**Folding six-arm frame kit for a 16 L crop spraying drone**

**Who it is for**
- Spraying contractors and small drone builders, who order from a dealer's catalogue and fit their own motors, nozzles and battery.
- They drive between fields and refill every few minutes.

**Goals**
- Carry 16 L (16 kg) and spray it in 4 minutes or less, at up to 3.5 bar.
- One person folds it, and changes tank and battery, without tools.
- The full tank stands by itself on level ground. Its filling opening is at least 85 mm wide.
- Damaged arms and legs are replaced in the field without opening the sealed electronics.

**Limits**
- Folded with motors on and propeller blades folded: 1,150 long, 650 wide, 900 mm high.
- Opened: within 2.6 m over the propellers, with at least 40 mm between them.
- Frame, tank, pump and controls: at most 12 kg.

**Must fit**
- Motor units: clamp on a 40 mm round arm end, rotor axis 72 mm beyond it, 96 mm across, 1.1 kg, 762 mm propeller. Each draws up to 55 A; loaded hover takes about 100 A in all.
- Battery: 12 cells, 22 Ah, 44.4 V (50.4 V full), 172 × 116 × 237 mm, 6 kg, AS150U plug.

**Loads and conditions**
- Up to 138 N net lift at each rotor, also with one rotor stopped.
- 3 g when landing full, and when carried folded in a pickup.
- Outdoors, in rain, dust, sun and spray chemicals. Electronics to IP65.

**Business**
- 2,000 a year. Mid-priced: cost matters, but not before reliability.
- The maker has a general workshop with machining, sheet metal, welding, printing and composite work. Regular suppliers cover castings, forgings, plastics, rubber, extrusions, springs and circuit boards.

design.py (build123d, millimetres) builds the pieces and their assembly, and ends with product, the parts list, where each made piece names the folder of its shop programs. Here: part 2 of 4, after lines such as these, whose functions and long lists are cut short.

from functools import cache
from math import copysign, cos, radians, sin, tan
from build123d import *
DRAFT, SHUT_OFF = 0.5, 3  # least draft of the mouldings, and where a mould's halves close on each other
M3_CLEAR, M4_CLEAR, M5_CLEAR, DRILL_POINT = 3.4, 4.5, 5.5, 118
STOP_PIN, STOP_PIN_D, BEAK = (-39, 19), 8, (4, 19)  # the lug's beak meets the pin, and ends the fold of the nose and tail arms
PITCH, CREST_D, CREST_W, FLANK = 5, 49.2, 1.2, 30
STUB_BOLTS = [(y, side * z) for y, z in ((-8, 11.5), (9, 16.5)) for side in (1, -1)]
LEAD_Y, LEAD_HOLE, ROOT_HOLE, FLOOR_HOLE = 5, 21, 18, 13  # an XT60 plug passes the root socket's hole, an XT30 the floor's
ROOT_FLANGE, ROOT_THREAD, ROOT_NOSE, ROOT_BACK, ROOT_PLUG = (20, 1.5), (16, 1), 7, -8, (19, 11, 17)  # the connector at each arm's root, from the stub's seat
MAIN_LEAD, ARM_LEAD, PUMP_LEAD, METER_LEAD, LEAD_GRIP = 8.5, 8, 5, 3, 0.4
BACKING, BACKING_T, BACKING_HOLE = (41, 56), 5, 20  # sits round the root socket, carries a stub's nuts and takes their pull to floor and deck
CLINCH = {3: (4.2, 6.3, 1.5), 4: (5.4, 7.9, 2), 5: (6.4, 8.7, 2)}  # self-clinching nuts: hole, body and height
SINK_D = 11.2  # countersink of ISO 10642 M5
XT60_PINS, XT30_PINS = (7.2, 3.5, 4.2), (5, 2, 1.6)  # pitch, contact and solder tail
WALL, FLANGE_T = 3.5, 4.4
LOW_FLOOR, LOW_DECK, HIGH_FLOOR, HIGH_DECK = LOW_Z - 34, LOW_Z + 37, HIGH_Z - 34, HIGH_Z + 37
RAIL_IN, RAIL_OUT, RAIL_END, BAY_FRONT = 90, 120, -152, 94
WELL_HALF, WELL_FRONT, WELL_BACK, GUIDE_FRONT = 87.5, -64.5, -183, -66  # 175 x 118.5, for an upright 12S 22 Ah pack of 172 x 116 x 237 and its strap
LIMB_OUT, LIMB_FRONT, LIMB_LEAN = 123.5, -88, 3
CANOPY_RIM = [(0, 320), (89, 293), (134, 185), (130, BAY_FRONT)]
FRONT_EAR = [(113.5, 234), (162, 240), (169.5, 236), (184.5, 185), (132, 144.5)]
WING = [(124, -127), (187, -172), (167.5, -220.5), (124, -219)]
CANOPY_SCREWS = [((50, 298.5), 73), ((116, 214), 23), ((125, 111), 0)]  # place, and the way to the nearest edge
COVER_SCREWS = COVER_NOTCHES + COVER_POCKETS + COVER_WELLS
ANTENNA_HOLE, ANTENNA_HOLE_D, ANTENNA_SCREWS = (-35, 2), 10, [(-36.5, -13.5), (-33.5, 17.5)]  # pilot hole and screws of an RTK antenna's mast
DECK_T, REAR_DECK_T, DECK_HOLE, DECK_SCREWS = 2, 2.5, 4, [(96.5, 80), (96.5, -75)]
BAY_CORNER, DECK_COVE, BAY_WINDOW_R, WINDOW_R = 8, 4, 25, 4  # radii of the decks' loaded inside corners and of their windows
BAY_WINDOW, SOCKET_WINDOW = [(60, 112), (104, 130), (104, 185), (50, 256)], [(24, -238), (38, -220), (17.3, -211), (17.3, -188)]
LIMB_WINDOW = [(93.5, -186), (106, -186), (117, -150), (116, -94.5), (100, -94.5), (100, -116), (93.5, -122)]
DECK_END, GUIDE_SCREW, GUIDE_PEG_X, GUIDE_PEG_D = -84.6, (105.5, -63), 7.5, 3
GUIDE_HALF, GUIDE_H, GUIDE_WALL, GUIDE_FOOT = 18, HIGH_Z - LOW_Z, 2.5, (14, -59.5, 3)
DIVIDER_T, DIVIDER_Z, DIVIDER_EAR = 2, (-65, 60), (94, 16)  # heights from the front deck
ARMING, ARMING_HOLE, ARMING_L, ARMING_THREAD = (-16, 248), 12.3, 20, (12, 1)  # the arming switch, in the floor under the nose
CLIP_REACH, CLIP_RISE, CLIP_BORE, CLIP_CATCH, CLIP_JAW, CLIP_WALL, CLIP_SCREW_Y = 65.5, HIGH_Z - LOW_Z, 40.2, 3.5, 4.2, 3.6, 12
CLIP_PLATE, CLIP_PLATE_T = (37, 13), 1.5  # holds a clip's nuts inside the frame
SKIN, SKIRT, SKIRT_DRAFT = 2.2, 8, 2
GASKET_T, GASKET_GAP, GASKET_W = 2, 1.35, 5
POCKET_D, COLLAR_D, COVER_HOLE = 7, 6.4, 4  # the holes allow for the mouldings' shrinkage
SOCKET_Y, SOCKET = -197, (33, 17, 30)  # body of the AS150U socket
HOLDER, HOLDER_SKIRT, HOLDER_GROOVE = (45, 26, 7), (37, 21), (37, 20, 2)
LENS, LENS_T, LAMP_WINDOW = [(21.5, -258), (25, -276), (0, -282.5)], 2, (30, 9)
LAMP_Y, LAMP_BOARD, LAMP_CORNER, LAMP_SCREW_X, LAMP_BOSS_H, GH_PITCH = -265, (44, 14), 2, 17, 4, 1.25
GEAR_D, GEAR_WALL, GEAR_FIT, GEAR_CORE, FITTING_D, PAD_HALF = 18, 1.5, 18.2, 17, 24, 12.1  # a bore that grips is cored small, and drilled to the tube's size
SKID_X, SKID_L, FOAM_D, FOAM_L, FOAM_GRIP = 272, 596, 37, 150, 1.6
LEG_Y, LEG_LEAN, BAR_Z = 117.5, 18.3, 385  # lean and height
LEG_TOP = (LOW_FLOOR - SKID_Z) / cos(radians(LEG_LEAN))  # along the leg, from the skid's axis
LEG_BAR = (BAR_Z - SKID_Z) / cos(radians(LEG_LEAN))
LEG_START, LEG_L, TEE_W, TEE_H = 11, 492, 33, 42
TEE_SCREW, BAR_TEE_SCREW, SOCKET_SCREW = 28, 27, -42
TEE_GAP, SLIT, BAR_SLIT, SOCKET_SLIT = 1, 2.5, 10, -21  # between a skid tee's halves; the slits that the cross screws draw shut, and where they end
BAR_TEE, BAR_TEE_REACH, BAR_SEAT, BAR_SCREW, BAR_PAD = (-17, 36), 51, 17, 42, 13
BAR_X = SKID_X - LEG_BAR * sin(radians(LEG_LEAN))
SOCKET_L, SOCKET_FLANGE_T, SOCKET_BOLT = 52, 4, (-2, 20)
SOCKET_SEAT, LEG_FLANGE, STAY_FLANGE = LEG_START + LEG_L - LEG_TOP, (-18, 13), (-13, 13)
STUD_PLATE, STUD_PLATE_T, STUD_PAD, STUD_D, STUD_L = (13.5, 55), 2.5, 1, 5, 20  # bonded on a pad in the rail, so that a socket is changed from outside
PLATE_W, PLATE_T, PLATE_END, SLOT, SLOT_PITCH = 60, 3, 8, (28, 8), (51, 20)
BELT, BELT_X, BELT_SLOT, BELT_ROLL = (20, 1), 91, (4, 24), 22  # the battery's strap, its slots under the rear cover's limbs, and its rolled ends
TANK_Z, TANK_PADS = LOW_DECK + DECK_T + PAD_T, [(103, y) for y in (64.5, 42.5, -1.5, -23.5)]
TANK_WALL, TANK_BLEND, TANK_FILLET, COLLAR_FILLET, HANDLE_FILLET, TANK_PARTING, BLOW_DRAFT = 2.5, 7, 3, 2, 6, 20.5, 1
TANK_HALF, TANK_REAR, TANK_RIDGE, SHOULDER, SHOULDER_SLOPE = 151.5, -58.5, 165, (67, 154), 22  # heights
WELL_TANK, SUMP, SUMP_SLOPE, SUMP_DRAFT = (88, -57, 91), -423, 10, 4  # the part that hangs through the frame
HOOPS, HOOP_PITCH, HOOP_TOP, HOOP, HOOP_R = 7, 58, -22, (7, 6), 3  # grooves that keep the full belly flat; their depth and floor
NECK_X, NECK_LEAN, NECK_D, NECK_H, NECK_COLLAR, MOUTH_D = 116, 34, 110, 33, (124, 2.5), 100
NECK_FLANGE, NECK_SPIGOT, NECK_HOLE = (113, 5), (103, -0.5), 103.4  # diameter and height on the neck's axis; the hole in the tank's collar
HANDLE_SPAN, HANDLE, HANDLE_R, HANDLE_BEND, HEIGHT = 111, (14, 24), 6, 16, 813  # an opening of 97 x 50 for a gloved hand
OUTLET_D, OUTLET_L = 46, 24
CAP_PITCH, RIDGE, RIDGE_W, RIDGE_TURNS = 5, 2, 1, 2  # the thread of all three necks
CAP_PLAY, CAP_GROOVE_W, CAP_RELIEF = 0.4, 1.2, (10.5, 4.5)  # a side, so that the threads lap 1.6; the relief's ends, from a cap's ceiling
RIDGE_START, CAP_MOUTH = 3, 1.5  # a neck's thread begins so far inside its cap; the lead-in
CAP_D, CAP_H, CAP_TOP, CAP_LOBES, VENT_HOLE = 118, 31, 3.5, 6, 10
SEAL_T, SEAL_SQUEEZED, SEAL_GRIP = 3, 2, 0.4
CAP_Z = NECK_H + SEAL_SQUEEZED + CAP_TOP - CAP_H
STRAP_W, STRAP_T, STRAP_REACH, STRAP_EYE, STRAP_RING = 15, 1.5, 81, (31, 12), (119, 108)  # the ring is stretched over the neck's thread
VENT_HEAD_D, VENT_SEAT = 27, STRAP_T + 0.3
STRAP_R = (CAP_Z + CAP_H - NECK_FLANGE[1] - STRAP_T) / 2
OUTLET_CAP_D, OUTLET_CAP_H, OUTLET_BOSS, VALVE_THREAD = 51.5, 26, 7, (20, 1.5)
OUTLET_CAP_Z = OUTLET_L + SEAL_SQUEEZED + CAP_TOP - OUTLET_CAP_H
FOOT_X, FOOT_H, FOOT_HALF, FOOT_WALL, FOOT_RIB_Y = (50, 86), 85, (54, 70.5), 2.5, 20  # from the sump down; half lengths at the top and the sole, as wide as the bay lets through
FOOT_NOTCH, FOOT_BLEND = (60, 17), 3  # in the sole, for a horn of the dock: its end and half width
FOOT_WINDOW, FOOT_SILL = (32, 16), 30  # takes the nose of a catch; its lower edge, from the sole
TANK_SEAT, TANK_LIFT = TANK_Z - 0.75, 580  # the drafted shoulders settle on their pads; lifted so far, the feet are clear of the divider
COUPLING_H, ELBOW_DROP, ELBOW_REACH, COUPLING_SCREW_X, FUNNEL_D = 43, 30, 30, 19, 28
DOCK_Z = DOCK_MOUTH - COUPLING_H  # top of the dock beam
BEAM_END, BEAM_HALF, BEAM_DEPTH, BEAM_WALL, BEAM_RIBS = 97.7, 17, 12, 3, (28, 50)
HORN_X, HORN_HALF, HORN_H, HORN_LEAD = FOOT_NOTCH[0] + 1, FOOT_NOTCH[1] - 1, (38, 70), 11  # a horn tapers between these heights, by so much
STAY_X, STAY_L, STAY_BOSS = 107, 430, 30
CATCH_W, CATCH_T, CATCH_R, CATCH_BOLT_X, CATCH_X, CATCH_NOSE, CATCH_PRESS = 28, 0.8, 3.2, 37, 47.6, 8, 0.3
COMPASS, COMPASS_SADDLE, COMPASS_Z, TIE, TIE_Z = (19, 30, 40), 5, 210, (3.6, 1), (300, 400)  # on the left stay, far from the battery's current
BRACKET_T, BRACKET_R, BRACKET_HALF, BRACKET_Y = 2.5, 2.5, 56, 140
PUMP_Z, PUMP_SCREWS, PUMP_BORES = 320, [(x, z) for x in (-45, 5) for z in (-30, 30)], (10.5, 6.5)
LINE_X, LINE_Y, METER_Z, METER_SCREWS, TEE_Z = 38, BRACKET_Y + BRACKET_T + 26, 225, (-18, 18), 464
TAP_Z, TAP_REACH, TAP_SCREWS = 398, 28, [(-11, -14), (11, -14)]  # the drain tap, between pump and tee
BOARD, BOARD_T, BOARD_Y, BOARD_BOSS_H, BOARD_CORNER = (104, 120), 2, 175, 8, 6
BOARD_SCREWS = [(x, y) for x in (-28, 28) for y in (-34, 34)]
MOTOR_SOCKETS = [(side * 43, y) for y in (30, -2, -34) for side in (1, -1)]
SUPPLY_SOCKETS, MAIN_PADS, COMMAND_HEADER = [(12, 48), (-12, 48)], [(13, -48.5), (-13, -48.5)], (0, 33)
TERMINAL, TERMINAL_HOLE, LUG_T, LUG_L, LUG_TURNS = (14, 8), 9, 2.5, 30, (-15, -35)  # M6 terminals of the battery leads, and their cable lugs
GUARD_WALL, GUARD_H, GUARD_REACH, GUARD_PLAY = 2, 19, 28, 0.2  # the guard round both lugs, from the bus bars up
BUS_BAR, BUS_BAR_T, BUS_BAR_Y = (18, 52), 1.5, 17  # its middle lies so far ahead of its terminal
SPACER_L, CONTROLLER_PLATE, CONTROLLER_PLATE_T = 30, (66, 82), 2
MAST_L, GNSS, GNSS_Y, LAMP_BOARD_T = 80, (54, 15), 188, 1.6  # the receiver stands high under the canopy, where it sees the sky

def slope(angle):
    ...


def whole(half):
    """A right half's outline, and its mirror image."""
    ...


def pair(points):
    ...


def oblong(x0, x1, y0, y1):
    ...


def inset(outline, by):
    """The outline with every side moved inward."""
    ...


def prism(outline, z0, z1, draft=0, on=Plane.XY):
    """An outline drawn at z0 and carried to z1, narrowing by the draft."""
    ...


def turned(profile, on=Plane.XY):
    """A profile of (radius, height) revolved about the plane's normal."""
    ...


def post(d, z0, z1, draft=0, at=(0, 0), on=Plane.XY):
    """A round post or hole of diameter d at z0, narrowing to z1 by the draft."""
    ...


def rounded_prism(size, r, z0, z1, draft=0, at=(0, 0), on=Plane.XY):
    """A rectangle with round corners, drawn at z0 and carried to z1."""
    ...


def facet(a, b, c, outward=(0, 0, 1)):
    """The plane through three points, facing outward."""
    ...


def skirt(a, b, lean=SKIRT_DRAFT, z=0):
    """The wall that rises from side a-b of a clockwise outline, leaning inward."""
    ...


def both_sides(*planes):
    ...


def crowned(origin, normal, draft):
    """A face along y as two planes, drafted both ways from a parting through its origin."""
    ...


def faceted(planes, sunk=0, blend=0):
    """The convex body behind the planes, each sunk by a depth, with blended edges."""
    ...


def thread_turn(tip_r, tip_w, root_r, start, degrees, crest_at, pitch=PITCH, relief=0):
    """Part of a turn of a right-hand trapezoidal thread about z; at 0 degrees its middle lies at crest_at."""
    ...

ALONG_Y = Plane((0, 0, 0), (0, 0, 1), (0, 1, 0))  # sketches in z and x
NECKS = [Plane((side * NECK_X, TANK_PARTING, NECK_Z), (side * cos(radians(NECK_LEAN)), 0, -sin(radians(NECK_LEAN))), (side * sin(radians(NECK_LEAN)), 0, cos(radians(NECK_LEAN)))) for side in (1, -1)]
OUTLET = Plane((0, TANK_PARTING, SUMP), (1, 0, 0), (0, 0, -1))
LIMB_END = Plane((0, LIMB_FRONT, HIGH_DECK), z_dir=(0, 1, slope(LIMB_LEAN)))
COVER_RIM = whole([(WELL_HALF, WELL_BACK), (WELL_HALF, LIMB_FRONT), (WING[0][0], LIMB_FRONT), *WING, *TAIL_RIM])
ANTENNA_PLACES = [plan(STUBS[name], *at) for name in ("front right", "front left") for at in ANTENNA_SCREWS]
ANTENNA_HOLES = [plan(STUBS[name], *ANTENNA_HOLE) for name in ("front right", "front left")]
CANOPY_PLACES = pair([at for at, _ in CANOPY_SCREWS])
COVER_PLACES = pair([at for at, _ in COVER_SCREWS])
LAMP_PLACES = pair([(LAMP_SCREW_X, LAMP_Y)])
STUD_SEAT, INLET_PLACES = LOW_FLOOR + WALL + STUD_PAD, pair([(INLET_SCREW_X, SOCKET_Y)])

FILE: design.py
def make_gasket(rim, screws):
    """A band under a cover's rim, with an eye round each collar."""
    with BuildPart() as gasket:
        with BuildSketch():
            Polygon(*rim, align=None)
            Polygon(*inset(rim, GASKET_W), align=None, mode=Mode.SUBTRACT)
            for (x, y), way in screws:
                with Locations(Location((x, y), way), Location((-x, y), 180 - way)):
                    Circle(6)
                    Rectangle(9, 12, align=(Align.MIN, Align.CENTER))
            Polygon(*rim, align=None, mode=Mode.INTERSECT)
            with Locations(*pair([at for at, _ in screws])):
                Circle(COLLAR_D / 2, mode=Mode.SUBTRACT)
        extrude(amount=GASKET_T)
    return gasket.part


def make_canopy_gasket():
    return make_gasket(whole(CANOPY_RIM)[::-1], CANOPY_SCREWS)


def make_rear_gasket():
    return make_gasket(COVER_RIM[::-1], COVER_SCREWS)


# ---------------------------------------------------------------- tank


def neck_thread(d, cap_z):
    """The turns of thread on a neck whose cap's mouth comes home at cap_z."""
    return [thread_turn(d / 2, RIDGE_W, d / 2 - RIDGE - 0.3, 0, 360, cap_z + RIDGE_START + turn * CAP_PITCH, CAP_PITCH) for turn in range(RIDGE_TURNS)]


def cap_bore(d):
    return d - 2 * (RIDGE - CAP_PLAY)


CAP_PHASE = RIDGE_START + (CAP_GROOVE_W - RIDGE_W) / 2 + CAP_PLAY * slope(FLANK) - 0.05  # the seal holds a cap against the lower flanks of the neck's thread


def cap_relief(d, depth):
    """Diameter and ends of the groove in which a cap's thread runs out; the thread is cut, where an unscrewing core would mould it."""
    return d + 2 * CAP_PLAY + 0.2, *[depth - z for z in CAP_RELIEF]


def cap_rooms(d, depth):
    """The bore of a cap for a neck of diameter d, its relief, and the groove of its thread."""
    r, groove, (relief, near, far) = cap_bore(d) / 2, d / 2 + CAP_PLAY, cap_relief(d, depth)
    turns = range(-2, int((near + 2 - CAP_PHASE) // CAP_PITCH) + 1)
    return [turned([(0, 0), (r + CAP_MOUTH, 0), (r, CAP_MOUTH), (r, depth), (0, depth)]), post(relief, near, far),
            *[thread_turn(groove, CAP_GROOVE_W, r - 0.3, 0, 360, CAP_PHASE + turn * CAP_PITCH, CAP_PITCH) & post(2 * d, -20, far - 0.5) for turn in turns]]


def neck_collar(sunk):
    """The seat of a filler neck, or the room a depth under its skin."""
    r, seat = NECK_COLLAR[0] / 2, NECK_COLLAR[1]
    corners = [(r - 1.5, seat, 7 - sunk), (r + 3, seat - 6, 9 - sunk), (r + 1, -14, 12 - sunk), (r - 33, -60, 0)]
    profile = inset([(-sunk, seat), *[corner[:2] for corner in corners], (-sunk, -60)], sunk)
    with BuildPart() as collar:
        with BuildSketch(Plane.XZ) as section:
            Polygon(*profile[::-1], align=None)
            for at, (*_, radius) in zip(profile[1:], corners):
                if radius:
                    fillet(section.vertices().sort_by_distance(at)[0], radius)
        revolve(axis=Axis.Z)
    return collar.part


def sump_planes(origin):
    """The right half of the tank's floor, which falls to the outlet from all sides."""
    return crowned(origin, (slope(SUMP_SLOPE), 0, -1), SUMP_DRAFT)


def belly_shape(sunk):
    """The part that hangs through the frame, hooped by grooves, or the room a depth under its skin."""
    (half, rear, front), (depth, floor), corner = WELL_TANK, HOOP, 2 * TANK_BLEND - sunk
    outline = whole([(half - abs(y - TANK_PARTING) * slope(BLOW_DRAFT), y) for y in (front, TANK_PARTING, rear)])
    waist = floor / 2 + sunk * slope(22.5)
    with BuildSketch() as girth:
        Polygon(*inset(outline, sunk)[::-1], align=None)
        fillet(girth.vertices(), corner)
    with BuildPart() as groove:
        with BuildSketch(Plane.YZ.shift_origin((0, front - sunk, 0))) as profile:
            flank = [(-depth, waist), (-0.4, waist + depth - 0.4), (0.4, waist + depth + 4), (2, waist + depth + 4)]
            Polygon(*[(y, -z) for y, z in flank], *flank[::-1], align=None)
            fillet(profile.vertices().group_by(Axis.X)[0], HOOP_R + sunk)
            fillet(profile.vertices().filter_by(lambda v: abs(v.X + 0.4) < 0.01), HOOP_R + TANK_WALL - sunk)
        sweep(path=girth.wire())
    with BuildPart() as belly:
        add(faceted([Plane.XY.offset(40), *[skirt(a, b, 0) for a, b in zip(outline, outline[1:] + outline[:1])], *both_sides(*sump_planes((0, TANK_PARTING, SUMP)))], sunk, corner))
        add([Pos(0, 0, HOOP_TOP - k * HOOP_PITCH) * groove.part for k in range(HOOPS)], mode=Mode.SUBTRACT)
    return belly.part


@cache
def tank_shape(sunk):
    """The blown body, parted across y through both collars and the handle, or the room a depth under its skin."""
    nose, cheek, brow = (0, 164.5, 140), (75, 151, 114), (75, 98, SHOULDER[1] - 4)
    roof, shoulder = Vector(TANK_RIDGE - SHOULDER[1], 0, SHOULDER[0]), Vector(slope(SHOULDER_SLOPE), 0, 1).normalized()
    edge, eaves = (SHOULDER[0], TANK_PARTING, SHOULDER[1]), (SHOULDER[0], -38, SHOULDER[1] - 1)
    head = [facet((0, 92.5, 0), nose, cheek, (0, 1, 0)), Plane((0, TANK_REAR, 0), z_dir=(0, -1, 0)), *crowned((0, TANK_PARTING, 0), (0, 0, -1), BLOW_DRAFT),
            *both_sides(facet(nose, cheek, (0, 117, TANK_RIDGE - 1)), facet(cheek, brow, (135, 85, 116)), skirt(cheek[:2], (TANK_HALF, 67), 0), skirt((TANK_HALF, -38), (132, TANK_REAR), 0),
                        *crowned((TANK_HALF, TANK_PARTING, 0), (1, 0, 0), BLOW_DRAFT), *crowned(edge, roof, BLOW_DRAFT), *crowned(edge, shoulder, BLOW_DRAFT),
                        Plane(eaves, z_dir=roof.normalized() + Vector(0, -1.7, 0)), Plane(eaves, z_dir=shoulder + Vector(0, -1.5, 0)))]
    top, leg = HEIGHT - TANK_Z - HANDLE[0] / 2, HANDLE_SPAN / 2
    with BuildPart() as handle:
        with BuildLine(Plane.XZ.offset(-TANK_PARTING)) as path:
            FilletPolyline((-leg, SHOULDER[1] - 15), (-leg, top), (leg, top), (leg, SHOULDER[1] - 15), radius=HANDLE_BEND)
        with BuildSketch(Plane((-leg, TANK_PARTING, SHOULDER[1] - 15))):
            RectangleRounded(*[size - 2 * sunk for size in HANDLE], HANDLE_R - sunk)
        sweep(path=path.line)
    limbs = [(handle.part, HANDLE_FILLET), *[(on * neck_collar(sunk), COLLAR_FILLET) for on in NECKS], (belly_shape(sunk), TANK_FILLET),
             (post(OUTLET_D - 2 * (RIDGE + sunk), -25, OUTLET_L, on=OUTLET), TANK_FILLET)]
    with BuildPart() as shape:
        add(faceted(head, sunk, TANK_BLEND - sunk))
        for limb, radius in limbs:
            add(limb)
            fillet(shape.edges(Select.NEW), radius + sunk)
    return shape.part


def tank_outside():
    with BuildPart() as body:
        add(tank_shape(0))
        for turn in neck_thread(OUTLET_D, OUTLET_CAP_Z):
            add(OUTLET * turn)
    return body.part


def make_tank():
    with BuildPart() as tank:
        add(tank_outside())
        add(tank_shape(TANK_WALL), mode=Mode.SUBTRACT)
        add([post(NECK_HOLE, NECK_COLLAR[1] + 1, NECK_COLLAR[1] - 2 * TANK_WALL, on=on) for on in NECKS], mode=Mode.SUBTRACT)
    return tank.part


def neck_bore():
    return post(MOUTH_D, NECK_H, NECK_SPIGOT[1], DRAFT)


def make_filler_neck():
    """Moulded to size, and welded on the tank's collar by its flange; its spigot centres it."""
    r, (flange, top), (spigot, foot), seat = NECK_D / 2 - RIDGE, NECK_FLANGE, NECK_SPIGOT, NECK_COLLAR[1]
    with BuildPart() as neck:
        add(turned([(0, foot), (spigot / 2 - 0.4, foot), (spigot / 2, seat), (flange / 2, seat), (flange / 2, top - 0.3), (r, top), (r, NECK_H - 0.6), (r - 0.6, NECK_H), (0, NECK_H)]))
        for turn in neck_thread(NECK_D, CAP_Z):
            add(turn)
        add(neck_bore(), mode=Mode.SUBTRACT)
    return neck.part


def foot_room(sunk):
    """The outside of a foot, or the room a depth inside it, which is open outward."""
    (web, rim), (top, sole) = FOOT_X, FOOT_HALF
    ends = [Plane((rim, way * sole, -FOOT_H), z_dir=(-slope(1), way, (sole - top) / FOOT_H)) for way in (1, -1)]
    planes = [Plane((web, 0, 0), z_dir=(-1, 0, 0)), Plane((rim + 20, 0, 0), z_dir=(1, 0, 0)), Plane((rim, 0, -FOOT_H), z_dir=(-slope(1), 0, -1)), *ends]
    with BuildPart() as room:
        add(faceted(planes, sunk, FOOT_BLEND - sunk))
        add(faceted(sump_planes((0, 0, 0)), -sunk), mode=Mode.SUBTRACT)
    return room.part


def foot_window():
    (wide, high), sill = FOOT_WINDOW, FOOT_SILL - FOOT_H
    return rounded_prism((wide, high), 2, FOOT_X[0], FOOT_X[0] + FOOT_WALL, -1, (0, sill + high / 2), Plane.YZ)


def foot_notch():
    end, half = FOOT_NOTCH
    return prism(oblong(-half, half, -FOOT_H - 2, FOOT_WALL + 2 - FOOT_H), end, FOOT_X[1] + 1, -SHUT_OFF, Plane.YZ)


def make_tank_foot():
    """Welded under the tank, which stands on a pair of them with its valve between them, 20 clear of the ground; the origin is the sump's lowest point."""
    web, rim = FOOT_X
    with BuildPart() as foot:
        add(foot_room(0))
        add(foot_room(FOOT_WALL), mode=Mode.SUBTRACT)
        for y in (-FOOT_RIB_Y, FOOT_RIB_Y):
            add(prism(oblong(y - 1.2, y + 1.2, -FOOT_H, FOOT_H), web + 1, rim, DRAFT, Plane.YZ) & foot_room(1))
        split(bisect_by=Plane.YZ.offset(rim), keep=Keep.BOTTOM)
        add([foot_window(), foot_notch()], mode=Mode.SUBTRACT)
    return foot.part


def cap_recess(depth, grown=0):
    """The three sunken fields between the spokes of a cap."""
    with BuildPart() as field:
        with BuildSketch(Plane.XY.offset(CAP_H - depth)) as sketch:
            Circle(49 + grown)
            Circle(19.5 - grown, mode=Mode.SUBTRACT)
            with PolarLocations(0, 3, 90):
                Rectangle(CAP_D, 18 - 2 * grown, align=(Align.MIN, Align.CENTER), mode=Mode.SUBTRACT)
            fillet(sketch.vertices(), 3)
        extrude(amount=depth + 1)
    return field.part


@cache
def cap_outside():
    r = CAP_D / 2
    with BuildPart() as cap:
        add(turned([(0, 0), (r, 0), (r, 2), (r - 1.2, 2.5), (r - 1.6, CAP_H - 1.5), (r - 3, CAP_H), (0, CAP_H)]))
        with PolarLocations(0, CAP_LOBES, 30):  # grips
            add(post(CAP_D + 0.8, 0, CAP_H - 4, 1.5) & prism([(0, 0), (CAP_D, -40), (CAP_D, 40)], 0, CAP_H, 2))
        add(cap_recess(1.2), mode=Mode.SUBTRACT)
        add(post(VENT_HOLE, 0, CAP_H), mode=Mode.SUBTRACT)
    return cap.part


def make_filler_cap():
    with BuildPart() as cap:
        add(cap_outside())
        for room in cap_rooms(NECK_D, CAP_H - CAP_TOP):
            add(room, mode=Mode.SUBTRACT)
    return cap.part


def make_seal(outside, bore):
    with BuildPart() as seal:
        with BuildSketch():
            Circle(outside / 2)
            Circle(bore / 2, mode=Mode.SUBTRACT)
        extrude(amount=SEAL_T)
    return seal.part


def make_cap_seal():
    return make_seal(cap_bore(NECK_D) + SEAL_GRIP, MOUTH_D - 7)


def make_outlet_seal():
    return make_seal(cap_bore(OUTLET_D) + SEAL_GRIP, OUTLET_D - 14)


def make_cap_strap():
    """A ring round the neck and an eye on the cap's hub, tied by a band that is bent back on itself."""
    rise = 2 * STRAP_R + STRAP_T
    with BuildPart() as strap:
        for z, (outside, bore) in ((0, STRAP_RING), (rise, STRAP_EYE)):
            with BuildSketch(Plane.XY.offset(z)):
                Circle(outside / 2)
                Rectangle(STRAP_REACH, STRAP_W, align=(Align.MIN, Align.CENTER))
                Circle(bore / 2, mode=Mode.SUBTRACT)
            extrude(amount=STRAP_T)
        with BuildSketch(Plane.YZ.offset(STRAP_REACH)):
            Rectangle(STRAP_W, STRAP_T, align=(Align.CENTER, Align.MIN))
        revolve(axis=Axis((STRAP_REACH, 0, STRAP_R + STRAP_T), (0, -1, 0)), revolution_arc=180)
    return strap.part


def make_vent_plug():
    """Buttons the strap's eye to the cap, and holds the valve that lets air into the tank; z = 0 is the top of the cap."""
    r, head, seat = VENT_HOLE / 2, VENT_HEAD_D / 2, VENT_SEAT
    with BuildPart() as plug:
        add(turned([(1, seat + 3), (head - 1, seat + 3), (head - 0.05, seat + 2), (head, seat), (r + 0.7, seat), (r + 0.7, 0), (r + 0.2, 0), (r + 0.2, -CAP_TOP), (r + 0.8, -CAP_TOP - 0.2),
                    (r - 0.6, -CAP_TOP - 3.5), (r - 2, -CAP_TOP - 3.5), (r - 2.3, seat), (1, seat + 0.5)]))
    return plug.part


def outlet_cap_outside():
    r, top = OUTLET_CAP_D / 2, OUTLET_CAP_H + OUTLET_BOSS
    with BuildPart() as cap:
        add(post(OUTLET_CAP_D, 0, OUTLET_CAP_H, 1))
        with PolarLocations(0, 12):
            add(prism(oblong(r - 2, r + 2, -1.2, 1.2), 0, OUTLET_CAP_H - 1, 1))
        add(post(VALVE_THREAD[0] + 7, OUTLET_CAP_H, top, 1))
        add(post(VALVE_THREAD[0] - VALVE_THREAD[1] - 0.3, OUTLET_CAP_H - CAP_TOP - 1, top, 1), mode=Mode.SUBTRACT)
    return cap.part


def make_outlet_cap():
    """Closes the sump and takes the outlet valve."""
    with BuildPart() as cap:
        add(outlet_cap_outside())
        for room in cap_rooms(OUTLET_D, OUTLET_CAP_H - CAP_TOP):
            add(room, mode=Mode.SUBTRACT)
        Hole(VALVE_THREAD[0] / 2)  # M20 x 1.5
    return cap.part


# ---------------------------------------------------------------- the tank's dock

STAY_FOOT = LOW_FLOOR + SOCKET_SEAT - STAY_L
STAY_HOLES = [z - STAY_FOOT for z in (COMPASS_Z, LOW_FLOOR + SOCKET_SCREW)]
CATCH_KNEE = TANK_SEAT + SUMP - FOOT_H + FOOT_SILL - DOCK_Z - (FOOT_X[0] - CATCH_X) + CATCH_T / 2 / cos(radians(45)) - CATCH_PRESS
CATCH_LINE = [(CATCH_BOLT_X - 7, CATCH_T / 2), (CATCH_X, CATCH_T / 2), (CATCH_X, CATCH_KNEE), (CATCH_X + CATCH_NOSE, CATCH_KNEE + CATCH_NOSE), (CATCH_X - 3, CATCH_KNEE + 2 * CATCH_NOSE + 3)]


def make_tank_catch():
    """A leaf whose nose snaps 4 deep over the sill of a foot, and presses on it; the pair lets the tank go at a pull of about 100 N."""
    with BuildPart() as catch:
        with BuildLine(Plane.XZ) as path:
            FilletPolyline(*CATCH_LINE, radius=CATCH_R + CATCH_T / 2)
        with BuildSketch(Plane.YZ.offset(CATCH_LINE[0][0])), Locations((0, CATCH_T / 2)):
            Rectangle(CATCH_W, CATCH_T)
        sweep(path=path.line)
        add(post(M4_CLEAR, 0, CATCH_T, at=(CATCH_BOLT_X, 0)), mode=Mode.SUBTRACT)
    return catch.part


def horn(sunk):
    """The right horn of the dock beam, or the room a depth inside it."""
    knee, tip = HORN_H
    lean, back = HORN_LEAD / (tip - knee), slope(DRAFT)
    planes = [Plane((0, 0, -BEAM_DEPTH - BEAM_WALL if sunk else -1), z_dir=(0, 0, -1)), Plane.XY.offset(tip), Plane((BEAM_END, 0, -BEAM_DEPTH), z_dir=(1, 0, back))]
    for z, rise in ((0, back), (knee, lean)):
        planes += [Plane((HORN_X + z * back, 0, z), z_dir=(-1, 0, rise)), *[Plane((0, way * (HORN_HALF - z * back), z), z_dir=(0, way, rise)) for way in (1, -1)]]
    return faceted(planes, sunk, 0 if sunk else 1.5)


def beam_rooms():
    """The pockets between the beam's ribs, the hollows of its horns, and the drains of its stays."""
    ends = [*BEAM_RIBS, BEAM_END - BEAM_WALL + 1.2]
    ends = [-x for x in reversed(ends)] + ends
    half = BEAM_HALF - BEAM_WALL
    return [*[prism(oblong(a + 1.2, b - 1.2, -half, half), -BEAM_DEPTH, -BEAM_WALL, DRAFT) for a, b in zip(ends, ends[1:])],
            *[Rot(0, 0, turn) * horn(BEAM_WALL) for turn in (0, 180)],
            *[post(GEAR_D - 2 * GEAR_WALL, -BEAM_DEPTH, STAY_FOOT - DOCK_Z, 1, at) for at in pair([(STAY_X, 0)])]]


def make_dock_beam():
    """Bonded to both stays, it carries coupling and catches; its horns enter the tank's feet, and centre the valve before it meets the funnel. z = 0 is its top."""
    with BuildPart() as beam:
        add(prism(oblong(-BEAM_END, BEAM_END, -BEAM_HALF, BEAM_HALF), -BEAM_DEPTH, 0, DRAFT))
        add([Rot(0, 0, turn) * horn(0) for turn in (0, 180)])
        for at in pair([(STAY_X, 0)]):
            add(post(FITTING_D + 1, -BEAM_DEPTH, STAY_BOSS, DRAFT, at))
            add(post(GEAR_FIT, STAY_FOOT - DOCK_Z, STAY_BOSS, -DRAFT, at), mode=Mode.SUBTRACT)
        add(beam_rooms(), mode=Mode.SUBTRACT)
        add([post(M4_CLEAR, -BEAM_WALL, 0, at=at) for at in pair([(COUPLING_SCREW_X, 0), (CATCH_BOLT_X, 0)])], mode=Mode.SUBTRACT)
    return beam.part


def make_dock_stay():
    """Hangs one end of the dock beam from a rail."""
    return make_gear_tube(STAY_L, STAY_HOLES)


def make_stay_socket():
    return make_socket(Plane.XY, STAY_FLANGE)


# ---------------------------------------------------------------- decks and battery well

FRONT_TOP, REAR_TOP = LOW_DECK + DECK_T, HIGH_DECK + REAR_DECK_T


def make_deck(outline, coves, windows, window_r, holes, thick=DECK_T):
    """Closes a tub into a box, and takes the thrust that the arms' moments put on its rim."""
    with BuildPart() as deck:
        with BuildSketch() as blank:
            Polygon(*outline[::-1], align=None)
            for at in outline:
                fillet(blank.vertices().sort_by_distance(at)[0], coves.get((abs(at[0]), at[1]), 0.5))
            for corners in windows:
                with BuildSketch(mode=Mode.PRIVATE) as window:
                    Polygon(*corners, align=None)
                    fillet(window.vertices(), window_r)
                add(window.sketch, mode=Mode.SUBTRACT)
            for d, places in holes:
                with Locations(*places):
                    Circle(d / 2, mode=Mode.SUBTRACT)
        extrude(amount=thick)
    return deck.part

def make_front_deck(drilled=True):
    (x, y), toe = GUIDE_SCREW, GUIDE_FOOT[1]
    rail = [(RAIL_OUT, BAY_FRONT), (RAIL_OUT, toe), (x + GUIDE_HALF, toe), (x + GUIDE_HALF, DECK_END), (x - GUIDE_HALF, DECK_END), (x - GUIDE_HALF, toe), (RAIL_IN, toe), (RAIL_IN, BAY_FRONT)]
    holes = [(DECK_HOLE, CANOPY_PLACES + pair(DECK_SCREWS) + ANTENNA_PLACES), (ANTENNA_HOLE_D + 0.5, ANTENNA_HOLES), (GUIDE_PEG_D + 0.4, pair([(x - GUIDE_PEG_X, y), (x + GUIDE_PEG_X, y)]))]
    coves = {FRONT_EAR[0]: DECK_COVE, FRONT_EAR[-1]: DECK_COVE, rail[0]: DECK_COVE, rail[-1]: BAY_CORNER}
    return make_deck(whole([*CANOPY_RIM[:2], *FRONT_EAR, CANOPY_RIM[3], *rail]), coves, [whole(BAY_WINDOW)], BAY_WINDOW_R, holes + [(CLINCH[3][0], pair([GUIDE_SCREW]))] * drilled)


def make_rear_deck(drilled=True):
    windows = [whole(SOCKET_WINDOW), LIMB_WINDOW, [(-x, y) for x, y in reversed(LIMB_WINDOW)]]
    coves = {(WELL_HALF, WELL_BACK): DECK_COVE, WING[0]: DECK_COVE}
    return make_deck(COVER_RIM, coves, windows, WINDOW_R, [(DECK_HOLE, COVER_PLACES), (8.5, LAMP_PLACES)] + [(CLINCH[3][0], INLET_PLACES)] * drilled, REAR_DECK_T)


GUIDE_END = Plane(LIMB_END.origin + Vector(0, 0.2, -FRONT_TOP), z_dir=LIMB_END.z_dir)


def guide_rooms():
    """The hollow of a battery guide, and the slots ahead of its wall that take the divider's ears."""
    x, y, ear = GUIDE_HALF, WELL_FRONT, GUIDE_SCREW[0] - DIVIDER_EAR[0] - 0.3
    slot = oblong(ear, x + 1, y - 0.4, y + DIVIDER_T + 0.2)
    mouth = oblong(x - 1.4, x + 2, y - 1.3, y + DIVIDER_T + 1.1)  # flared, to lead the ear in
    return [prism(oblong(GUIDE_WALL - x, x - GUIDE_WALL, LIMB_FRONT - 10, GUIDE_FRONT - GUIDE_WALL), 0, GUIDE_H - GUIDE_WALL, DRAFT),
            *[prism([(side * a, b) for a, b in room], 0, DIVIDER_EAR[1] + 0.3, draft) for room, draft in ((slot, DRAFT), (mouth, SHUT_OFF)) for side in (1, -1)]]


def make_battery_guide():
    """Stands on the front deck, closes the end of the high tub and guides the battery in."""
    half, toe, thick = GUIDE_FOOT
    with BuildPart() as guide:
        add(prism(oblong(-GUIDE_HALF, GUIDE_HALF, LIMB_FRONT - 5, GUIDE_FRONT), 0, GUIDE_H, DRAFT))
        add(prism(oblong(-half, half, GUIDE_FRONT - 1, toe), 0, thick, 1))
        for side in (1, -1):
            add(prism(oblong(side * 9, side * GUIDE_HALF, GUIDE_FRONT - 1, WELL_FRONT + DIVIDER_T + 2.7), 0, DIVIDER_EAR[1] + 2.8, DRAFT))
            add(post(GUIDE_PEG_D, 0, -DECK_T, 1, (side * GUIDE_PEG_X, GUIDE_SCREW[1])))
        split(bisect_by=GUIDE_END, keep=Keep.TOP)
        add(guide_rooms(), mode=Mode.SUBTRACT)
        add(post(M3_CLEAR, 0, thick, at=(0, GUIDE_SCREW[1])), mode=Mode.SUBTRACT)
    return guide.part


def make_divider():
    """Keeps the battery off the tank."""
    half, (low, high), (ear, ear_h) = WELL_HALF - 0.5, DIVIDER_Z, DIVIDER_EAR
    with BuildPart() as divider:
        with BuildSketch() as blank:
            Polygon(*whole([(half, low), (half, 0), (ear, 0), (ear, ear_h), (half, ear_h), (half, high)]), align=None)
            fillet(blank.vertices().filter_by(lambda v: v.Y in (low, high)), 6)
            with Locations((0, (low + high) / 2)), GridLocations(SLOT_PITCH[0], 0, 3, 1):
                RectangleRounded(36, high - low - 65, 8, mode=Mode.SUBTRACT)
        extrude(amount=DIVIDER_T)
    return divider.part


PLATE_SCREW_X = BAR_X - BAR_SCREW


def make_battery_plate():
    with BuildPart() as plate:
        with BuildSketch():
            RectangleRounded(2 * (PLATE_SCREW_X + PLATE_END), PLATE_W, 4)
            with GridLocations(*SLOT_PITCH, 3, 3):
                SlotOverall(*SLOT, mode=Mode.SUBTRACT)
            with GridLocations(2 * BELT_X, 0, 2, 1):
                RectangleRounded(*BELT_SLOT, 1.5, mode=Mode.SUBTRACT)
            with GridLocations(2 * PLATE_SCREW_X, 0, 2, 1):
                Circle(M4_CLEAR / 2, mode=Mode.SUBTRACT)
        extrude(amount=PLATE_T)
    return plate.part


def make_socket_holder():
    """Rubber boot that seals round the battery socket, with the strap and pull tab of its dust flap; z = 0 is the cover's deck."""
    length, width, high = HOLDER
    with BuildPart() as holder:
        add(rounded_prism((length, width), 5, 0, high, 3))
        add(prism(oblong(-45, 2 - length / 2, -7.5, 7.5), 0, 2, 3))
        add(rounded_prism((13, 20), 2, 0, 3.5, 3, (-50, 0)))
        add(rounded_prism((12, 13), 1.5, 3, 5, 3, (-50, 0)))
        add(rounded_prism(HOLDER_GROOVE[:2], 6, high, high - HOLDER_GROOVE[2], 3), mode=Mode.SUBTRACT)
        add(rounded_prism([size + 0.4 for size in HOLDER_SKIRT], 5.2, 0, -SKIN - 3.5))
        add(rounded_prism([size + 1.6 for size in HOLDER_SKIRT], 5.8, -SKIN - 0.1, -SKIN - 3.5, 14))  # the bead that snaps under the deck; the socket then keeps it spread
        add(rounded_prism([size - 0.4 for size in SOCKET[:2]], 4.8, -SKIN - 3.5, high), mode=Mode.SUBTRACT)
    return holder.part


def make_lamp_lens():
    with BuildPart() as lens:
        with BuildSketch() as blank:
            Polygon(*whole(LENS)[::-1], align=None)
            fillet(blank.vertices(), 1.5)
        extrude(amount=LENS_T)
    return lens.part


# ---------------------------------------------------------------- landing gear

LEANING = Plane((0, 0, 0), (cos(radians(LEG_LEAN)), 0, sin(radians(LEG_LEAN))), (-sin(radians(LEG_LEAN)), 0, cos(radians(LEG_LEAN))))  # z up a right leg
ACROSS_LEG = Plane((0, 0, 0), LEANING.z_dir, LEANING.x_dir)  # z outward, x up the leg
LEG_HOLES = [h - LEG_START for h in (TEE_SCREW, LEG_BAR + BAR_TEE_SCREW, LEG_TOP + SOCKET_SCREW)]
BAR_L = round(2 * (BAR_X - BAR_SEAT))
BAR_HOLES = [BAR_L / 2 + side * PLATE_SCREW_X for side in (-1, 1)]
SKID_HOLES = [SKID_L / 2 + side * LEG_Y for side in (-1, 1)]


def make_gear_tube(length, holes):
    with BuildPart() as tube:
        with BuildSketch():
            Circle(GEAR_D / 2)
            Circle(GEAR_D / 2 - GEAR_WALL, mode=Mode.SUBTRACT)
        extrude(amount=length)
        with Locations(*[Plane.YZ.shift_origin((0, 0, z)) for z in holes]):
            Cylinder(M4_CLEAR / 2, 2 * GEAR_D, mode=Mode.SUBTRACT)
    return tube.part


def make_leg():
    return make_gear_tube(LEG_L, LEG_HOLES)


def make_skid():
    return make_gear_tube(SKID_L, SKID_HOLES)


def make_crossbar():
    return make_gear_tube(BAR_L, BAR_HOLES)


def make_skid_sleeve():
    with BuildPart() as sleeve:
        with BuildSketch():
            Circle(FOAM_D / 2)
            Circle((GEAR_D - FOAM_GRIP) / 2, mode=Mode.SUBTRACT)
        extrude(amount=FOAM_L)
    return sleeve.part


def make_skid_tee():
    """One of two like halves, which their screws clamp on a leg (along z) and a skid (along y)."""
    half = TEE_W / 2
    with BuildPart() as tee:
        add(post(FITTING_D, -half, half, on=ALONG_Y))
        add(post(FITTING_D - 0.4, 0, TEE_H))
        add(prism(oblong(1 - half, half - 1, 5, 25), 0, 2.5, 1, Plane.YZ))
        for side in (1, -1):  # cheeks
            add(prism(oblong(side * (half - 3), side * (half - 0.1), 5, 26), 0, 11, 1, Plane.YZ))
        for z in (0, TEE_SCREW):  # seats of screw and nut
            add(post(9, 5, PAD_HALF, 1, (0, z), Plane.YZ))
        split(bisect_by=Plane.YZ.offset(TEE_GAP / 2), keep=Keep.TOP)
        add([post(GEAR_D, LEG_START, TEE_H), post(GEAR_D, -half, half, on=ALONG_Y)], mode=Mode.SUBTRACT)
        for z in (0, TEE_SCREW):
            add(post(M4_CLEAR, 0, PAD_HALF, at=(0, z), on=Plane.YZ), mode=Mode.SUBTRACT)
    return tee.part


def bar_tee_bores():
    """The two halves of the leg's bore, as they are cored; the upper one will grip."""
    return [post(d, BAR_SLIT, end, -DRAFT, on=LEANING) for d, end in zip((GEAR_FIT, GEAR_CORE), BAR_TEE)]


def fork_section(size, mouth, flare):
    """A half round about the x axis whose sides run on toward +y, drawn out to twice the fork's reach."""
    r = size / 2
    with BuildPart() as fork:
        with BuildSketch(Plane.YZ):
            with BuildLine():
                ThreePointArc((0, r), (-r, 0), (0, -r))
                Polyline((0, -r), (mouth, -r - mouth * slope(flare)), (mouth, r + mouth * slope(flare)), (0, r))
            make_face()
        extrude(amount=-2 * BAR_TEE_REACH)
    return fork.part


def bar_fork_room():
    floor = Plane(ACROSS_LEG.offset(0.7 - FITTING_D / 2).origin, z_dir=ACROSS_LEG.z_dir - Vector(0, slope(1), 0))
    return fork_section(GEAR_FIT, FITTING_D, DRAFT).split(floor, Keep.BOTTOM)


def bar_tee_moulding():
    with BuildPart() as tee:
        add(fork_section(FITTING_D - 0.4, 9, -DRAFT))
        for plane in crowned((-BAR_TEE_REACH, 0, 0), (-1, 0, 0), 1):
            split(bisect_by=plane, keep=Keep.BOTTOM)
        split(bisect_by=ACROSS_LEG.offset(-4), keep=Keep.BOTTOM)
        add(post(FITTING_D, *BAR_TEE, on=LEANING))
        add(post(9, -PAD_HALF, PAD_HALF, at=(BAR_TEE_SCREW, 0), on=ACROSS_LEG))
        add(post(9, 0, -BAR_PAD, at=(-BAR_SCREW, 0)))
        for side in (1, -1):  # the pad that carries the battery plate or the pump bracket
            add(prism(oblong(-BAR_SCREW - 6, -BAR_SCREW + 6, 8, BAR_PAD), 0, side * 7, DRAFT, Plane.XZ))
        add([*bar_tee_bores(), bar_fork_room()], mode=Mode.SUBTRACT)
        for side in (1, -1):
            add(LEANING * prism(oblong(-SLIT / 2, SLIT / 2, BAR_SLIT + 1, BAR_TEE[1] + 1), 0, side * FITTING_D, -DRAFT, Plane.XZ), mode=Mode.SUBTRACT)
    return tee.part


def make_bar_tee():
    """Clamps a leg, and takes a crossbar in its fork."""
    with BuildPart() as tee:
        add(bar_tee_moulding())
        add(post(GEAR_D, BAR_SLIT, BAR_TEE[1], on=LEANING), mode=Mode.SUBTRACT)
        add(post(M4_CLEAR, -PAD_HALF, PAD_HALF, at=(BAR_TEE_SCREW, 0), on=ACROSS_LEG), mode=Mode.SUBTRACT)
        add(post(M4_CLEAR, -BAR_PAD, BAR_PAD, at=(-BAR_SCREW, 0)), mode=Mode.SUBTRACT)
    return tee.part


def socket_moulding(on, flange):
    """A socket whose tube leaves down the plane's normal; its bore is cored under size."""
    with BuildPart() as socket:
        add(prism(oblong(*flange, -27, 27), 10, -20, DRAFT, on))
        split(bisect_by=Plane.XY.offset(-SOCKET_FLANGE_T), keep=Keep.TOP)
        add(post(FITTING_D + 0.6, 8, -SOCKET_L, DRAFT, on=on))
        rib = PAD_HALF + (8 - SOCKET_SCREW) * slope(DRAFT)
        add(prism(oblong(-rib, rib, -4.5, 4.5), 8, -SOCKET_L, DRAFT, on))
        add(faceted([Plane((0, 0, -1)), *[Plane(on.from_local_coords(at), z_dir=on.from_local_coords(out)) for at, out in (  # gussets
            ((8, 0, 0), (1, 0, -slope(DRAFT))), ((5, 0, 0), (-1, 0, -slope(DRAFT))), ((0, 26, -6), (0, 1, -0.55)), ((0, -26, -6), (0, -1, -0.55)), ((0, 26, -6), (0, 1, -0.02)), ((0, -26, -6), (0, -1, -0.02)), ((0, 0, -40), (0, 0, -1)))]]))
        split(bisect_by=Plane.XY, keep=Keep.BOTTOM)
        add(post(GEAR_CORE, SOCKET_SEAT, -SOCKET_L, -DRAFT, on=on), mode=Mode.SUBTRACT)
        add(post(GEAR_D - 2 * GEAR_WALL, SOCKET_SEAT, 10, -1, on=on), mode=Mode.SUBTRACT)
        add(prism(oblong(-SLIT / 2, SLIT / 2, -FITTING_D, FITTING_D), SOCKET_SLIT, -SOCKET_L, -DRAFT, on), mode=Mode.SUBTRACT)
    return socket.part


def make_socket(on, flange):
    """Clamps a tube under the frame's floor, z = 0; it is moulded along the tube."""
    with BuildPart() as socket:
        add(socket_moulding(on, flange))
        add(turned([(0, -SOCKET_L), (GEAR_D / 2, -SOCKET_L), (GEAR_D / 2, SOCKET_SEAT), (0, SOCKET_SEAT + GEAR_D / 2 * slope(90 - DRILL_POINT / 2))], on), mode=Mode.SUBTRACT)
        add(on * post(M4_CLEAR, -PAD_HALF - 1, PAD_HALF + 1, at=(0, SOCKET_SCREW), on=Plane.YZ), mode=Mode.SUBTRACT)
        for side in (1, -1):
            add(post(M5_CLEAR, 0, -SOCKET_FLANGE_T, at=(SOCKET_BOLT[0], side * SOCKET_BOLT[1])), mode=Mode.SUBTRACT)
    return socket.part


def make_leg_socket():
    return make_socket(LEANING, LEG_FLANGE)


# ---------------------------------------------------------------- spray set and electrics

BRACKET_TOP = BAR_Z + BAR_PAD  # underside of the bracket's top flange
WEB_TOP, BEND_START = BRACKET_TOP - BRACKET_R, BRACKET_Y - BRACKET_R
TOP_HOLES = pair([(PLATE_SCREW_X, LEG_Y)])
WEB_HOLES = [*[(x, PUMP_Z + z) for x, z in PUMP_SCREWS], *[(LINE_X, METER_Z + z) for z in METER_SCREWS], *[(LINE_X + x, TAP_Z + z) for x, z in TAP_SCREWS]]
WEB = [(-BRACKET_HALF, WEB_TOP), (-BRACKET_HALF, PUMP_Z - 42), (2 * LINE_X - BRACKET_HALF, METER_Z - 28), (BRACKET_HALF, METER_Z - 28), (BRACKET_HALF, WEB_TOP)]
TOP_FLANGE = [(PLATE_SCREW_X + PLATE_END, LEG_Y - 12), (PLATE_SCREW_X + PLATE_END, BEND_START - BRACKET_T), (BRACKET_HALF, BEND_START - BRACKET_T), (BRACKET_HALF, BEND_START)]


def make_pump_bracket():
    """Hangs from the front crossbar, and carries pump, flow meter and drain tap."""
    with BuildPart() as bracket:
        with BuildSketch(Plane.XY.offset(BRACKET_TOP)):
            Polygon(*whole(TOP_FLANGE), align=None)
            with Locations(*TOP_HOLES):
                Circle(M4_CLEAR / 2, mode=Mode.SUBTRACT)
        with BuildSketch(Plane.XZ.offset(-BRACKET_Y - BRACKET_T)) as web:
            Polygon(*WEB, align=None)
            fillet(web.vertices().sort_by(Axis.Y)[:3], 6)
            with Locations(*WEB_HOLES):
                Circle(M4_CLEAR / 2, mode=Mode.SUBTRACT)
        extrude(amount=BRACKET_T)
        with BuildSketch(Plane.XY.offset(WEB_TOP)):
            Polygon(*oblong(-BRACKET_HALF, BRACKET_HALF, BRACKET_Y, BRACKET_Y + BRACKET_T), align=None)
        revolve(axis=Axis((0, BEND_START, WEB_TOP), (1, 0, 0)), revolution_arc=90)
    return bracket.part


def make_plate(size, corner, thick, holes):
    with BuildPart() as plate:
        with BuildSketch():
            RectangleRounded(*size, corner)
            for at, d in holes:
                with Locations(at):
                    Circle(d / 2, mode=Mode.SUBTRACT)
        extrude(amount=thick)
    return plate.part


def make_distribution_board():
    pins = [((x, y + side * XT60_PINS[0] / 2), 4.5) for x, y in MOTOR_SOCKETS for side in (1, -1)] + [((x + side * XT30_PINS[0] / 2, y), 1.8) for x, y in SUPPLY_SOCKETS for side in (1, -1)]
    return make_plate(BOARD, BOARD_CORNER, BOARD_T, [*[(at, 3.2) for at in BOARD_SCREWS], *[(at, TERMINAL_HOLE) for at in MAIN_PADS], *pins])


def make_bus_bar():
    """Soldered on the distribution board under a terminal, it spreads the battery's current into the planes."""
    return make_plate(BUS_BAR, 2, BUS_BAR_T, [((0, -BUS_BAR_Y), TERMINAL_HOLE)])


def make_lamp_board():
    return make_plate(LAMP_BOARD, LAMP_CORNER, LAMP_BOARD_T, [(at, 3.2) for at in pair([(LAMP_SCREW_X, 0)])])


def make_backing_plate(drilled=True):
    return make_plate(BACKING, 5, BACKING_T, [((0, 0), BACKING_HOLE), *[((y - LEAD_Y, z), CLINCH[5][0]) for y, z in STUB_BOLTS] * drilled])


def make_stud_plate(drilled=True):
    return make_plate(STUD_PLATE, 3, STUD_PLATE_T, [((0, way * SOCKET_BOLT[1]), STUD_D) for way in (1, -1)] * drilled)


def make_clip_plate(drilled=True):
    return make_plate(CLIP_PLATE, 3, CLIP_PLATE_T, [(at, CLINCH[4][0]) for at in pair([(CLIP_SCREW_Y, 0)])] * drilled)


LUG_SEATS = [Pos(*at) * Rot(0, 0, turn) for at, turn in zip(MAIN_PADS, LUG_TURNS)]
GUARD_FLOOR = TERMINAL[1] - GUARD_PLAY - GUARD_WALL


def make_terminal_guard():
    """Slips over both terminals, and is shut in under their lugs. It walls each pole in, and keys its lug against turning; z = 0 is the bus bars' top."""
    bore, half = TERMINAL[0] + 2 * GUARD_PLAY, (MAIN_LEAD + 1) / 2 + GUARD_PLAY
    with BuildPart() as guard:
        for seat in LUG_SEATS:
            add([seat * post(bore + 2 * GUARD_WALL + 0.4, GUARD_FLOOR, end, DRAFT) for end in (0, GUARD_H)])
            add(seat * prism(oblong(0, GUARD_REACH, -half - GUARD_WALL - 0.2, half + GUARD_WALL + 0.2), GUARD_FLOOR, GUARD_H, DRAFT))
        add(prism(oblong(MAIN_PADS[1][0], MAIN_PADS[0][0], MAIN_PADS[0][1] - 8, MAIN_PADS[0][1] + 4), GUARD_FLOOR, GUARD_FLOOR + GUARD_WALL, DRAFT))
        for seat in LUG_SEATS:
            add(seat * post(bore, 0, GUARD_H, -DRAFT), mode=Mode.SUBTRACT)
            add(seat * prism(oblong(0, GUARD_REACH + 1, -half, half), GUARD_FLOOR + GUARD_WALL, GUARD_H, -DRAFT), mode=Mode.SUBTRACT)
    return guard.part


def make_controller_plate():
    return make_plate(CONTROLLER_PLATE, 5, CONTROLLER_PLATE_T, [(at, M3_CLEAR) for at in BOARD_SCREWS])


# ---------------------------------------------------------------- bought parts


def hexagon(flats, z0, z1):
    r = flats / 2 / cos(radians(30))
    return prism([(r * cos(radians(a)), r * sin(radians(a))) for a in range(0, 360, 60)], z0, z1)


def button_screw(d, length):
    """ISO 7380."""
    (head, key), high = {3: (5.7, 2), 4: (7.6, 2.5), 5: (9.5, 3), 6: (10.5, 4)}[d], 0.55 * d
    with BuildPart() as screw:
        with BuildSketch(Plane.XZ):
            with BuildLine():
                Polyline((0.38 * d, high), (0, high), (0, -length), (0.38 * d, -length), (d / 2, 0.12 * d - length), (d / 2, 0), (head / 2, 0), (head / 2, 0.15 * high))
                RadiusArc((head / 2, 0.15 * high), (0.38 * d, high), -1.2 * d)
            make_face()
        revolve(axis=Axis.Z)
        add(hexagon(key, 0.35 * high, high), mode=Mode.SUBTRACT)
    return screw.part


def cap_screw(length):
    """ISO 4762 M4."""
    with BuildPart() as screw:
        add(turned([(0, 4), (3.2, 4), (3.5, 3.7), (3.5, 0), (2, 0), (2, 0.5 - length), (1.5, -length), (0, -length)]))
        add(hexagon(3, 2, 4), mode=Mode.SUBTRACT)
    return screw.part


def countersunk_screw(length):
    """ISO 10642 M5."""
    with BuildPart() as screw:
        add(turned([(0, 0), (SINK_D / 2, 0), (2.5, 2.5 - SINK_D / 2), (2.5, 0.5 - length), (2, -length), (0, -length)]))
        add(hexagon(3, -1.9, 0), mode=Mode.SUBTRACT)
    return screw.part


def lock_nut(d, flats, body, high, flange=0):
    with BuildPart() as nut:
        add(hexagon(flats, 0, body))
        add(post(flats - 0.4, body, high, 12))
        if flange:
            add(turned([(0, 0), (flange / 2, 0), (flange / 2, 1), (flats / 2 - 0.5, 2), (0, 2)]))
        Hole(d / 2)
    return nut.part


def ring(outside, bore, z0, z1):
    return turned([(bore / 2, z0), (outside / 2, z0), (outside / 2, z1), (bore / 2, z1)])


def grommet(hole, lead):
    """Split, so that it closes on a lead that has its plug; for a wall from z = 0 down to -WALL."""
    r, bore, grip = hole / 2, (lead - LEAD_GRIP) / 2, -WALL - 0.2
    with BuildPart() as part:
        add(turned([(bore, 1.5), (r + 0.8, 1.5), (r + 1.3, 0), (r + 0.2, 0), (r + 0.2, grip), (r + 0.8, grip), (r - 0.3, grip - 4), (bore, grip - 4)]))
    return part.part


def root_socket():
    """Snaps into a stub's seat on the seal under its flange, and comes with its lead; z = 0 is the seat."""
    r, grip, (flange, thick) = ROOT_HOLE / 2, -WALL - 0.5, ROOT_FLANGE
    with BuildPart() as socket:
        add(turned([(0, ROOT_NOSE), (ROOT_THREAD[0] / 2, ROOT_NOSE), (ROOT_THREAD[0] / 2, thick), (flange / 2, thick), (flange / 2, 0), (r, 0), (r, grip), (r + 0.5, grip), (r - 0.5, ROOT_BACK), (0, ROOT_BACK)]))
        add([post(XT60_PINS[1], ROOT_NOSE, 0, at=at) for at in pair([(XT60_PINS[0] / 2, 0)])], mode=Mode.SUBTRACT)
    return socket.part


def root_plug():
    """Ends an arm's lead; its ring screws on the root socket."""
    (ring_d, ring_end, end), thick = ROOT_PLUG, ROOT_FLANGE[1]
    with BuildPart() as plug:
        add([post(ring_d, thick, ring_end), post(ARM_LEAD + 4, ring_end, end)])
        add(post(ROOT_THREAD[0], thick, ROOT_NOSE + 0.5), mode=Mode.SUBTRACT)
        add([post(XT60_PINS[1], ROOT_NOSE + 0.5, thick, at=at) for at in pair([(XT60_PINS[0] / 2, 0)])])
    return plug.part


def blind_grommet():
    """Its membrane is pierced by the lead that it takes."""
    with BuildPart() as part:
        add(grommet(FLOOR_HOLE, METER_LEAD))
        add(post(METER_LEAD, 1.5, 0.5))
    return part.part


def breather():
    r, grip = FLOOR_HOLE / 2, -WALL - 0.1
    with BuildPart() as part:
        add(turned([(0, 4), (r + 1.5, 4), (r + 2.5, 0), (r, 0), (r, grip), (r + 0.5, grip), (r - 0.5, grip - 3), (r - 1.5, grip - 3), (r - 1.5, 2), (0, 2)]))
    return part.part


def blanking_plug():
    r, grip = ANTENNA_HOLE_D / 2, -FLANGE_T - DECK_T
    with BuildPart() as plug:
        add(turned([(0, 1), (7, 1), (7.5, 0), (r, 0), (r, grip), (r + 0.5, grip), (r - 0.5, grip - 1.4), (0, grip - 1.4)]))
    return plug.part


def arming_switch():
    """Its button is pressed from below; z = 0 is the seat of its head under the frame's floor."""
    r = ARMING_THREAD[0] / 2
    return turned([(0, -5), (4, -5), (4, -2), (8, -2), (8, 0), (r, 0), (r, ARMING_L), (0, ARMING_L)])


def duckbill():
    """Opens to the air that the pump draws in, and shuts against the liquid; z = 0 is its flange's seat."""
    with BuildPart() as valve:
        add(turned([(1, 0), (3.1, 0), (3.1, -1), (2.3, -1), (2.3, -4), (1, -8), (0.4, -8), (1.4, -4)]))
    return valve.part


def spring_pin():
    """ISO 8752 8 x 60, as it sits in its holes."""
    r = STOP_PIN_D / 2
    with BuildPart() as pin:
        add(turned([(r - 1.5, 0), (r - 0.5, 0), (r, 2), (r, 58), (r - 0.5, 60), (r - 1.5, 60)]))
        add(prism(oblong(-0.3, 0.3, -2 * r, 0), 0, 60), mode=Mode.SUBTRACT)
    return pin.part


def clinch_nut(d):
    shank, body, high = CLINCH[d]
    with BuildPart() as nut:
        add(turned([(d / 2, -0.9), (shank / 2, -0.9), (shank / 2, 0), (body / 2, 0), (body / 2, high), (d / 2, high)]))
    return nut.part


def clinch_stud():
    """z = 0 is its head, flush with the plate."""
    r = STUD_D / 2
    return turned([(0, 0), (r, 0), (r, STUD_L - 0.6), (r - 0.6, STUD_L), (0, STUD_L)])


def spacer(length):
    """Hexagon spacer M3, with a stud below and a tapped hole above."""
    with BuildPart() as part:
        add(hexagon(5, 0, length))
        add(post(3, 0, -5.5))
        add(post(3, length, length - 8), mode=Mode.SUBTRACT)
    return part.part


def power_terminal():
    """Brass bush M6, soldered into bus bar and board by its spigot."""
    with BuildPart() as terminal:
        add([post(TERMINAL[0], 0, TERMINAL[1]), post(TERMINAL_HOLE - 0.2, 0, -BUS_BAR_T - BOARD_T)])
        Hole(3)
    return terminal.part


def cable_lug():
    """For 16 mm2 and M6, crimped on its lead and sleeved; the barrel points along x."""
    barrel = Plane.YZ.shift_origin((0, 0, MAIN_LEAD / 2 + 0.7))
    with BuildPart() as lug:
        with BuildSketch():
            Circle(6)
            Rectangle(14, 9, align=(Align.MIN, Align.CENTER))
            Circle(3.2, mode=Mode.SUBTRACT)
        extrude(amount=LUG_T)
        add(post(MAIN_LEAD + 1, 11, LUG_L, on=barrel))
        add(post(MAIN_LEAD, LUG_L - 5, LUG_L, on=barrel), mode=Mode.SUBTRACT)
    return lug.part


def gnss_unit():
    with BuildPart() as unit:
        add(post(GNSS[0], 0, GNSS[1]))
        fillet(unit.edges().group_by(Axis.Z)[-1], 5)
    return unit.part


def compass_unit():
    """Its saddle lies on a tube along z, and one screw through the tube draws it home."""
    with BuildPart() as unit:
        add(rounded_prism(COMPASS[1:], 4, COMPASS_SADDLE, COMPASS_SADDLE + COMPASS[0], on=Plane.YZ))
        add([post(GEAR_D, -COMPASS[2], COMPASS[2]), post(4, 0, GEAR_D / 2 + 9, on=Plane.YZ)], mode=Mode.SUBTRACT)
    return unit.part


TIED_X = (GEAR_D + METER_LEAD) / 2  # where a lead lies on a tube


def cable_tie():
    """Drawn tight round a tube and the lead on it."""
    wide, thick = TIE
    with BuildPart() as tie:
        with BuildSketch():
            for grown, mode in ((thick, Mode.ADD), (0, Mode.SUBTRACT)):
                tube, lead = GEAR_D / 2 + grown, METER_LEAD / 2 + grown
                c = (tube - lead) / TIED_X
                s = (1 - c**2) ** 0.5
                with BuildLine():
                    ThreePointArc((tube * c, tube * s), (-tube, 0), (tube * c, -tube * s))
                    ThreePointArc((TIED_X + lead * c, -lead * s), (TIED_X + lead, 0), (TIED_X + lead * c, lead * s))
                    for side in (1, -1):
                        Line((tube * c, side * tube * s), (TIED_X + lead * c, side * lead * s))
                make_face(mode=mode)
            with Locations((0, GEAR_D / 2 + 2.5)):
                Rectangle(5, 4)
        extrude(amount=wide)
    return tie.part


def battery_strap():
    """Runs under the battery plate and up through its slots. In use its ends go up the pack's sides and close over its top; with no pack they are rolled up. z = 0 is the plate's underside."""
    (wide, thick), r, rise = BELT, BELT_ROLL / 2, PLATE_T + 7 + BELT_ROLL / 2
    with BuildPart() as strap:
        with BuildSketch(Plane.XZ):
            Polygon(*whole([(BELT_X, -thick), (BELT_X, rise), (BELT_X - thick, rise), (BELT_X - thick, 0)]), align=None)
            with Locations(*pair([(BELT_X - thick + r + 0.2, rise)])):
                Circle(r)
                Circle(2.5, mode=Mode.SUBTRACT)
        extrude(amount=wide / 2, both=True)
    return strap.part


def connector(size, pins, is_plug, tail=0):
    """A socket has two sleeves and a plug two pins; each body stands on z = 0, with a keyed end."""
    length, width, high = size[0] / 2, size[1] / 2, size[2]
    pitch, pin_d, tail_d = pins
    with BuildPart() as part:
        add(prism([(-length, -width), (length - width / 2, -width), (length, -width / 2), (length, width / 2), (length - width / 2, width), (-length, width)], 0, high))
        for x in (-pitch / 2, pitch / 2):
            if is_plug:
                add(post(pin_d, 0, -0.45 * high, at=(x, 0)))
            else:
                add(post(pin_d, high, high / 2, at=(x, 0)), mode=Mode.SUBTRACT)
            if tail:
                add(post(tail_d, 0, -tail, at=(x, 0)))
    return part.part
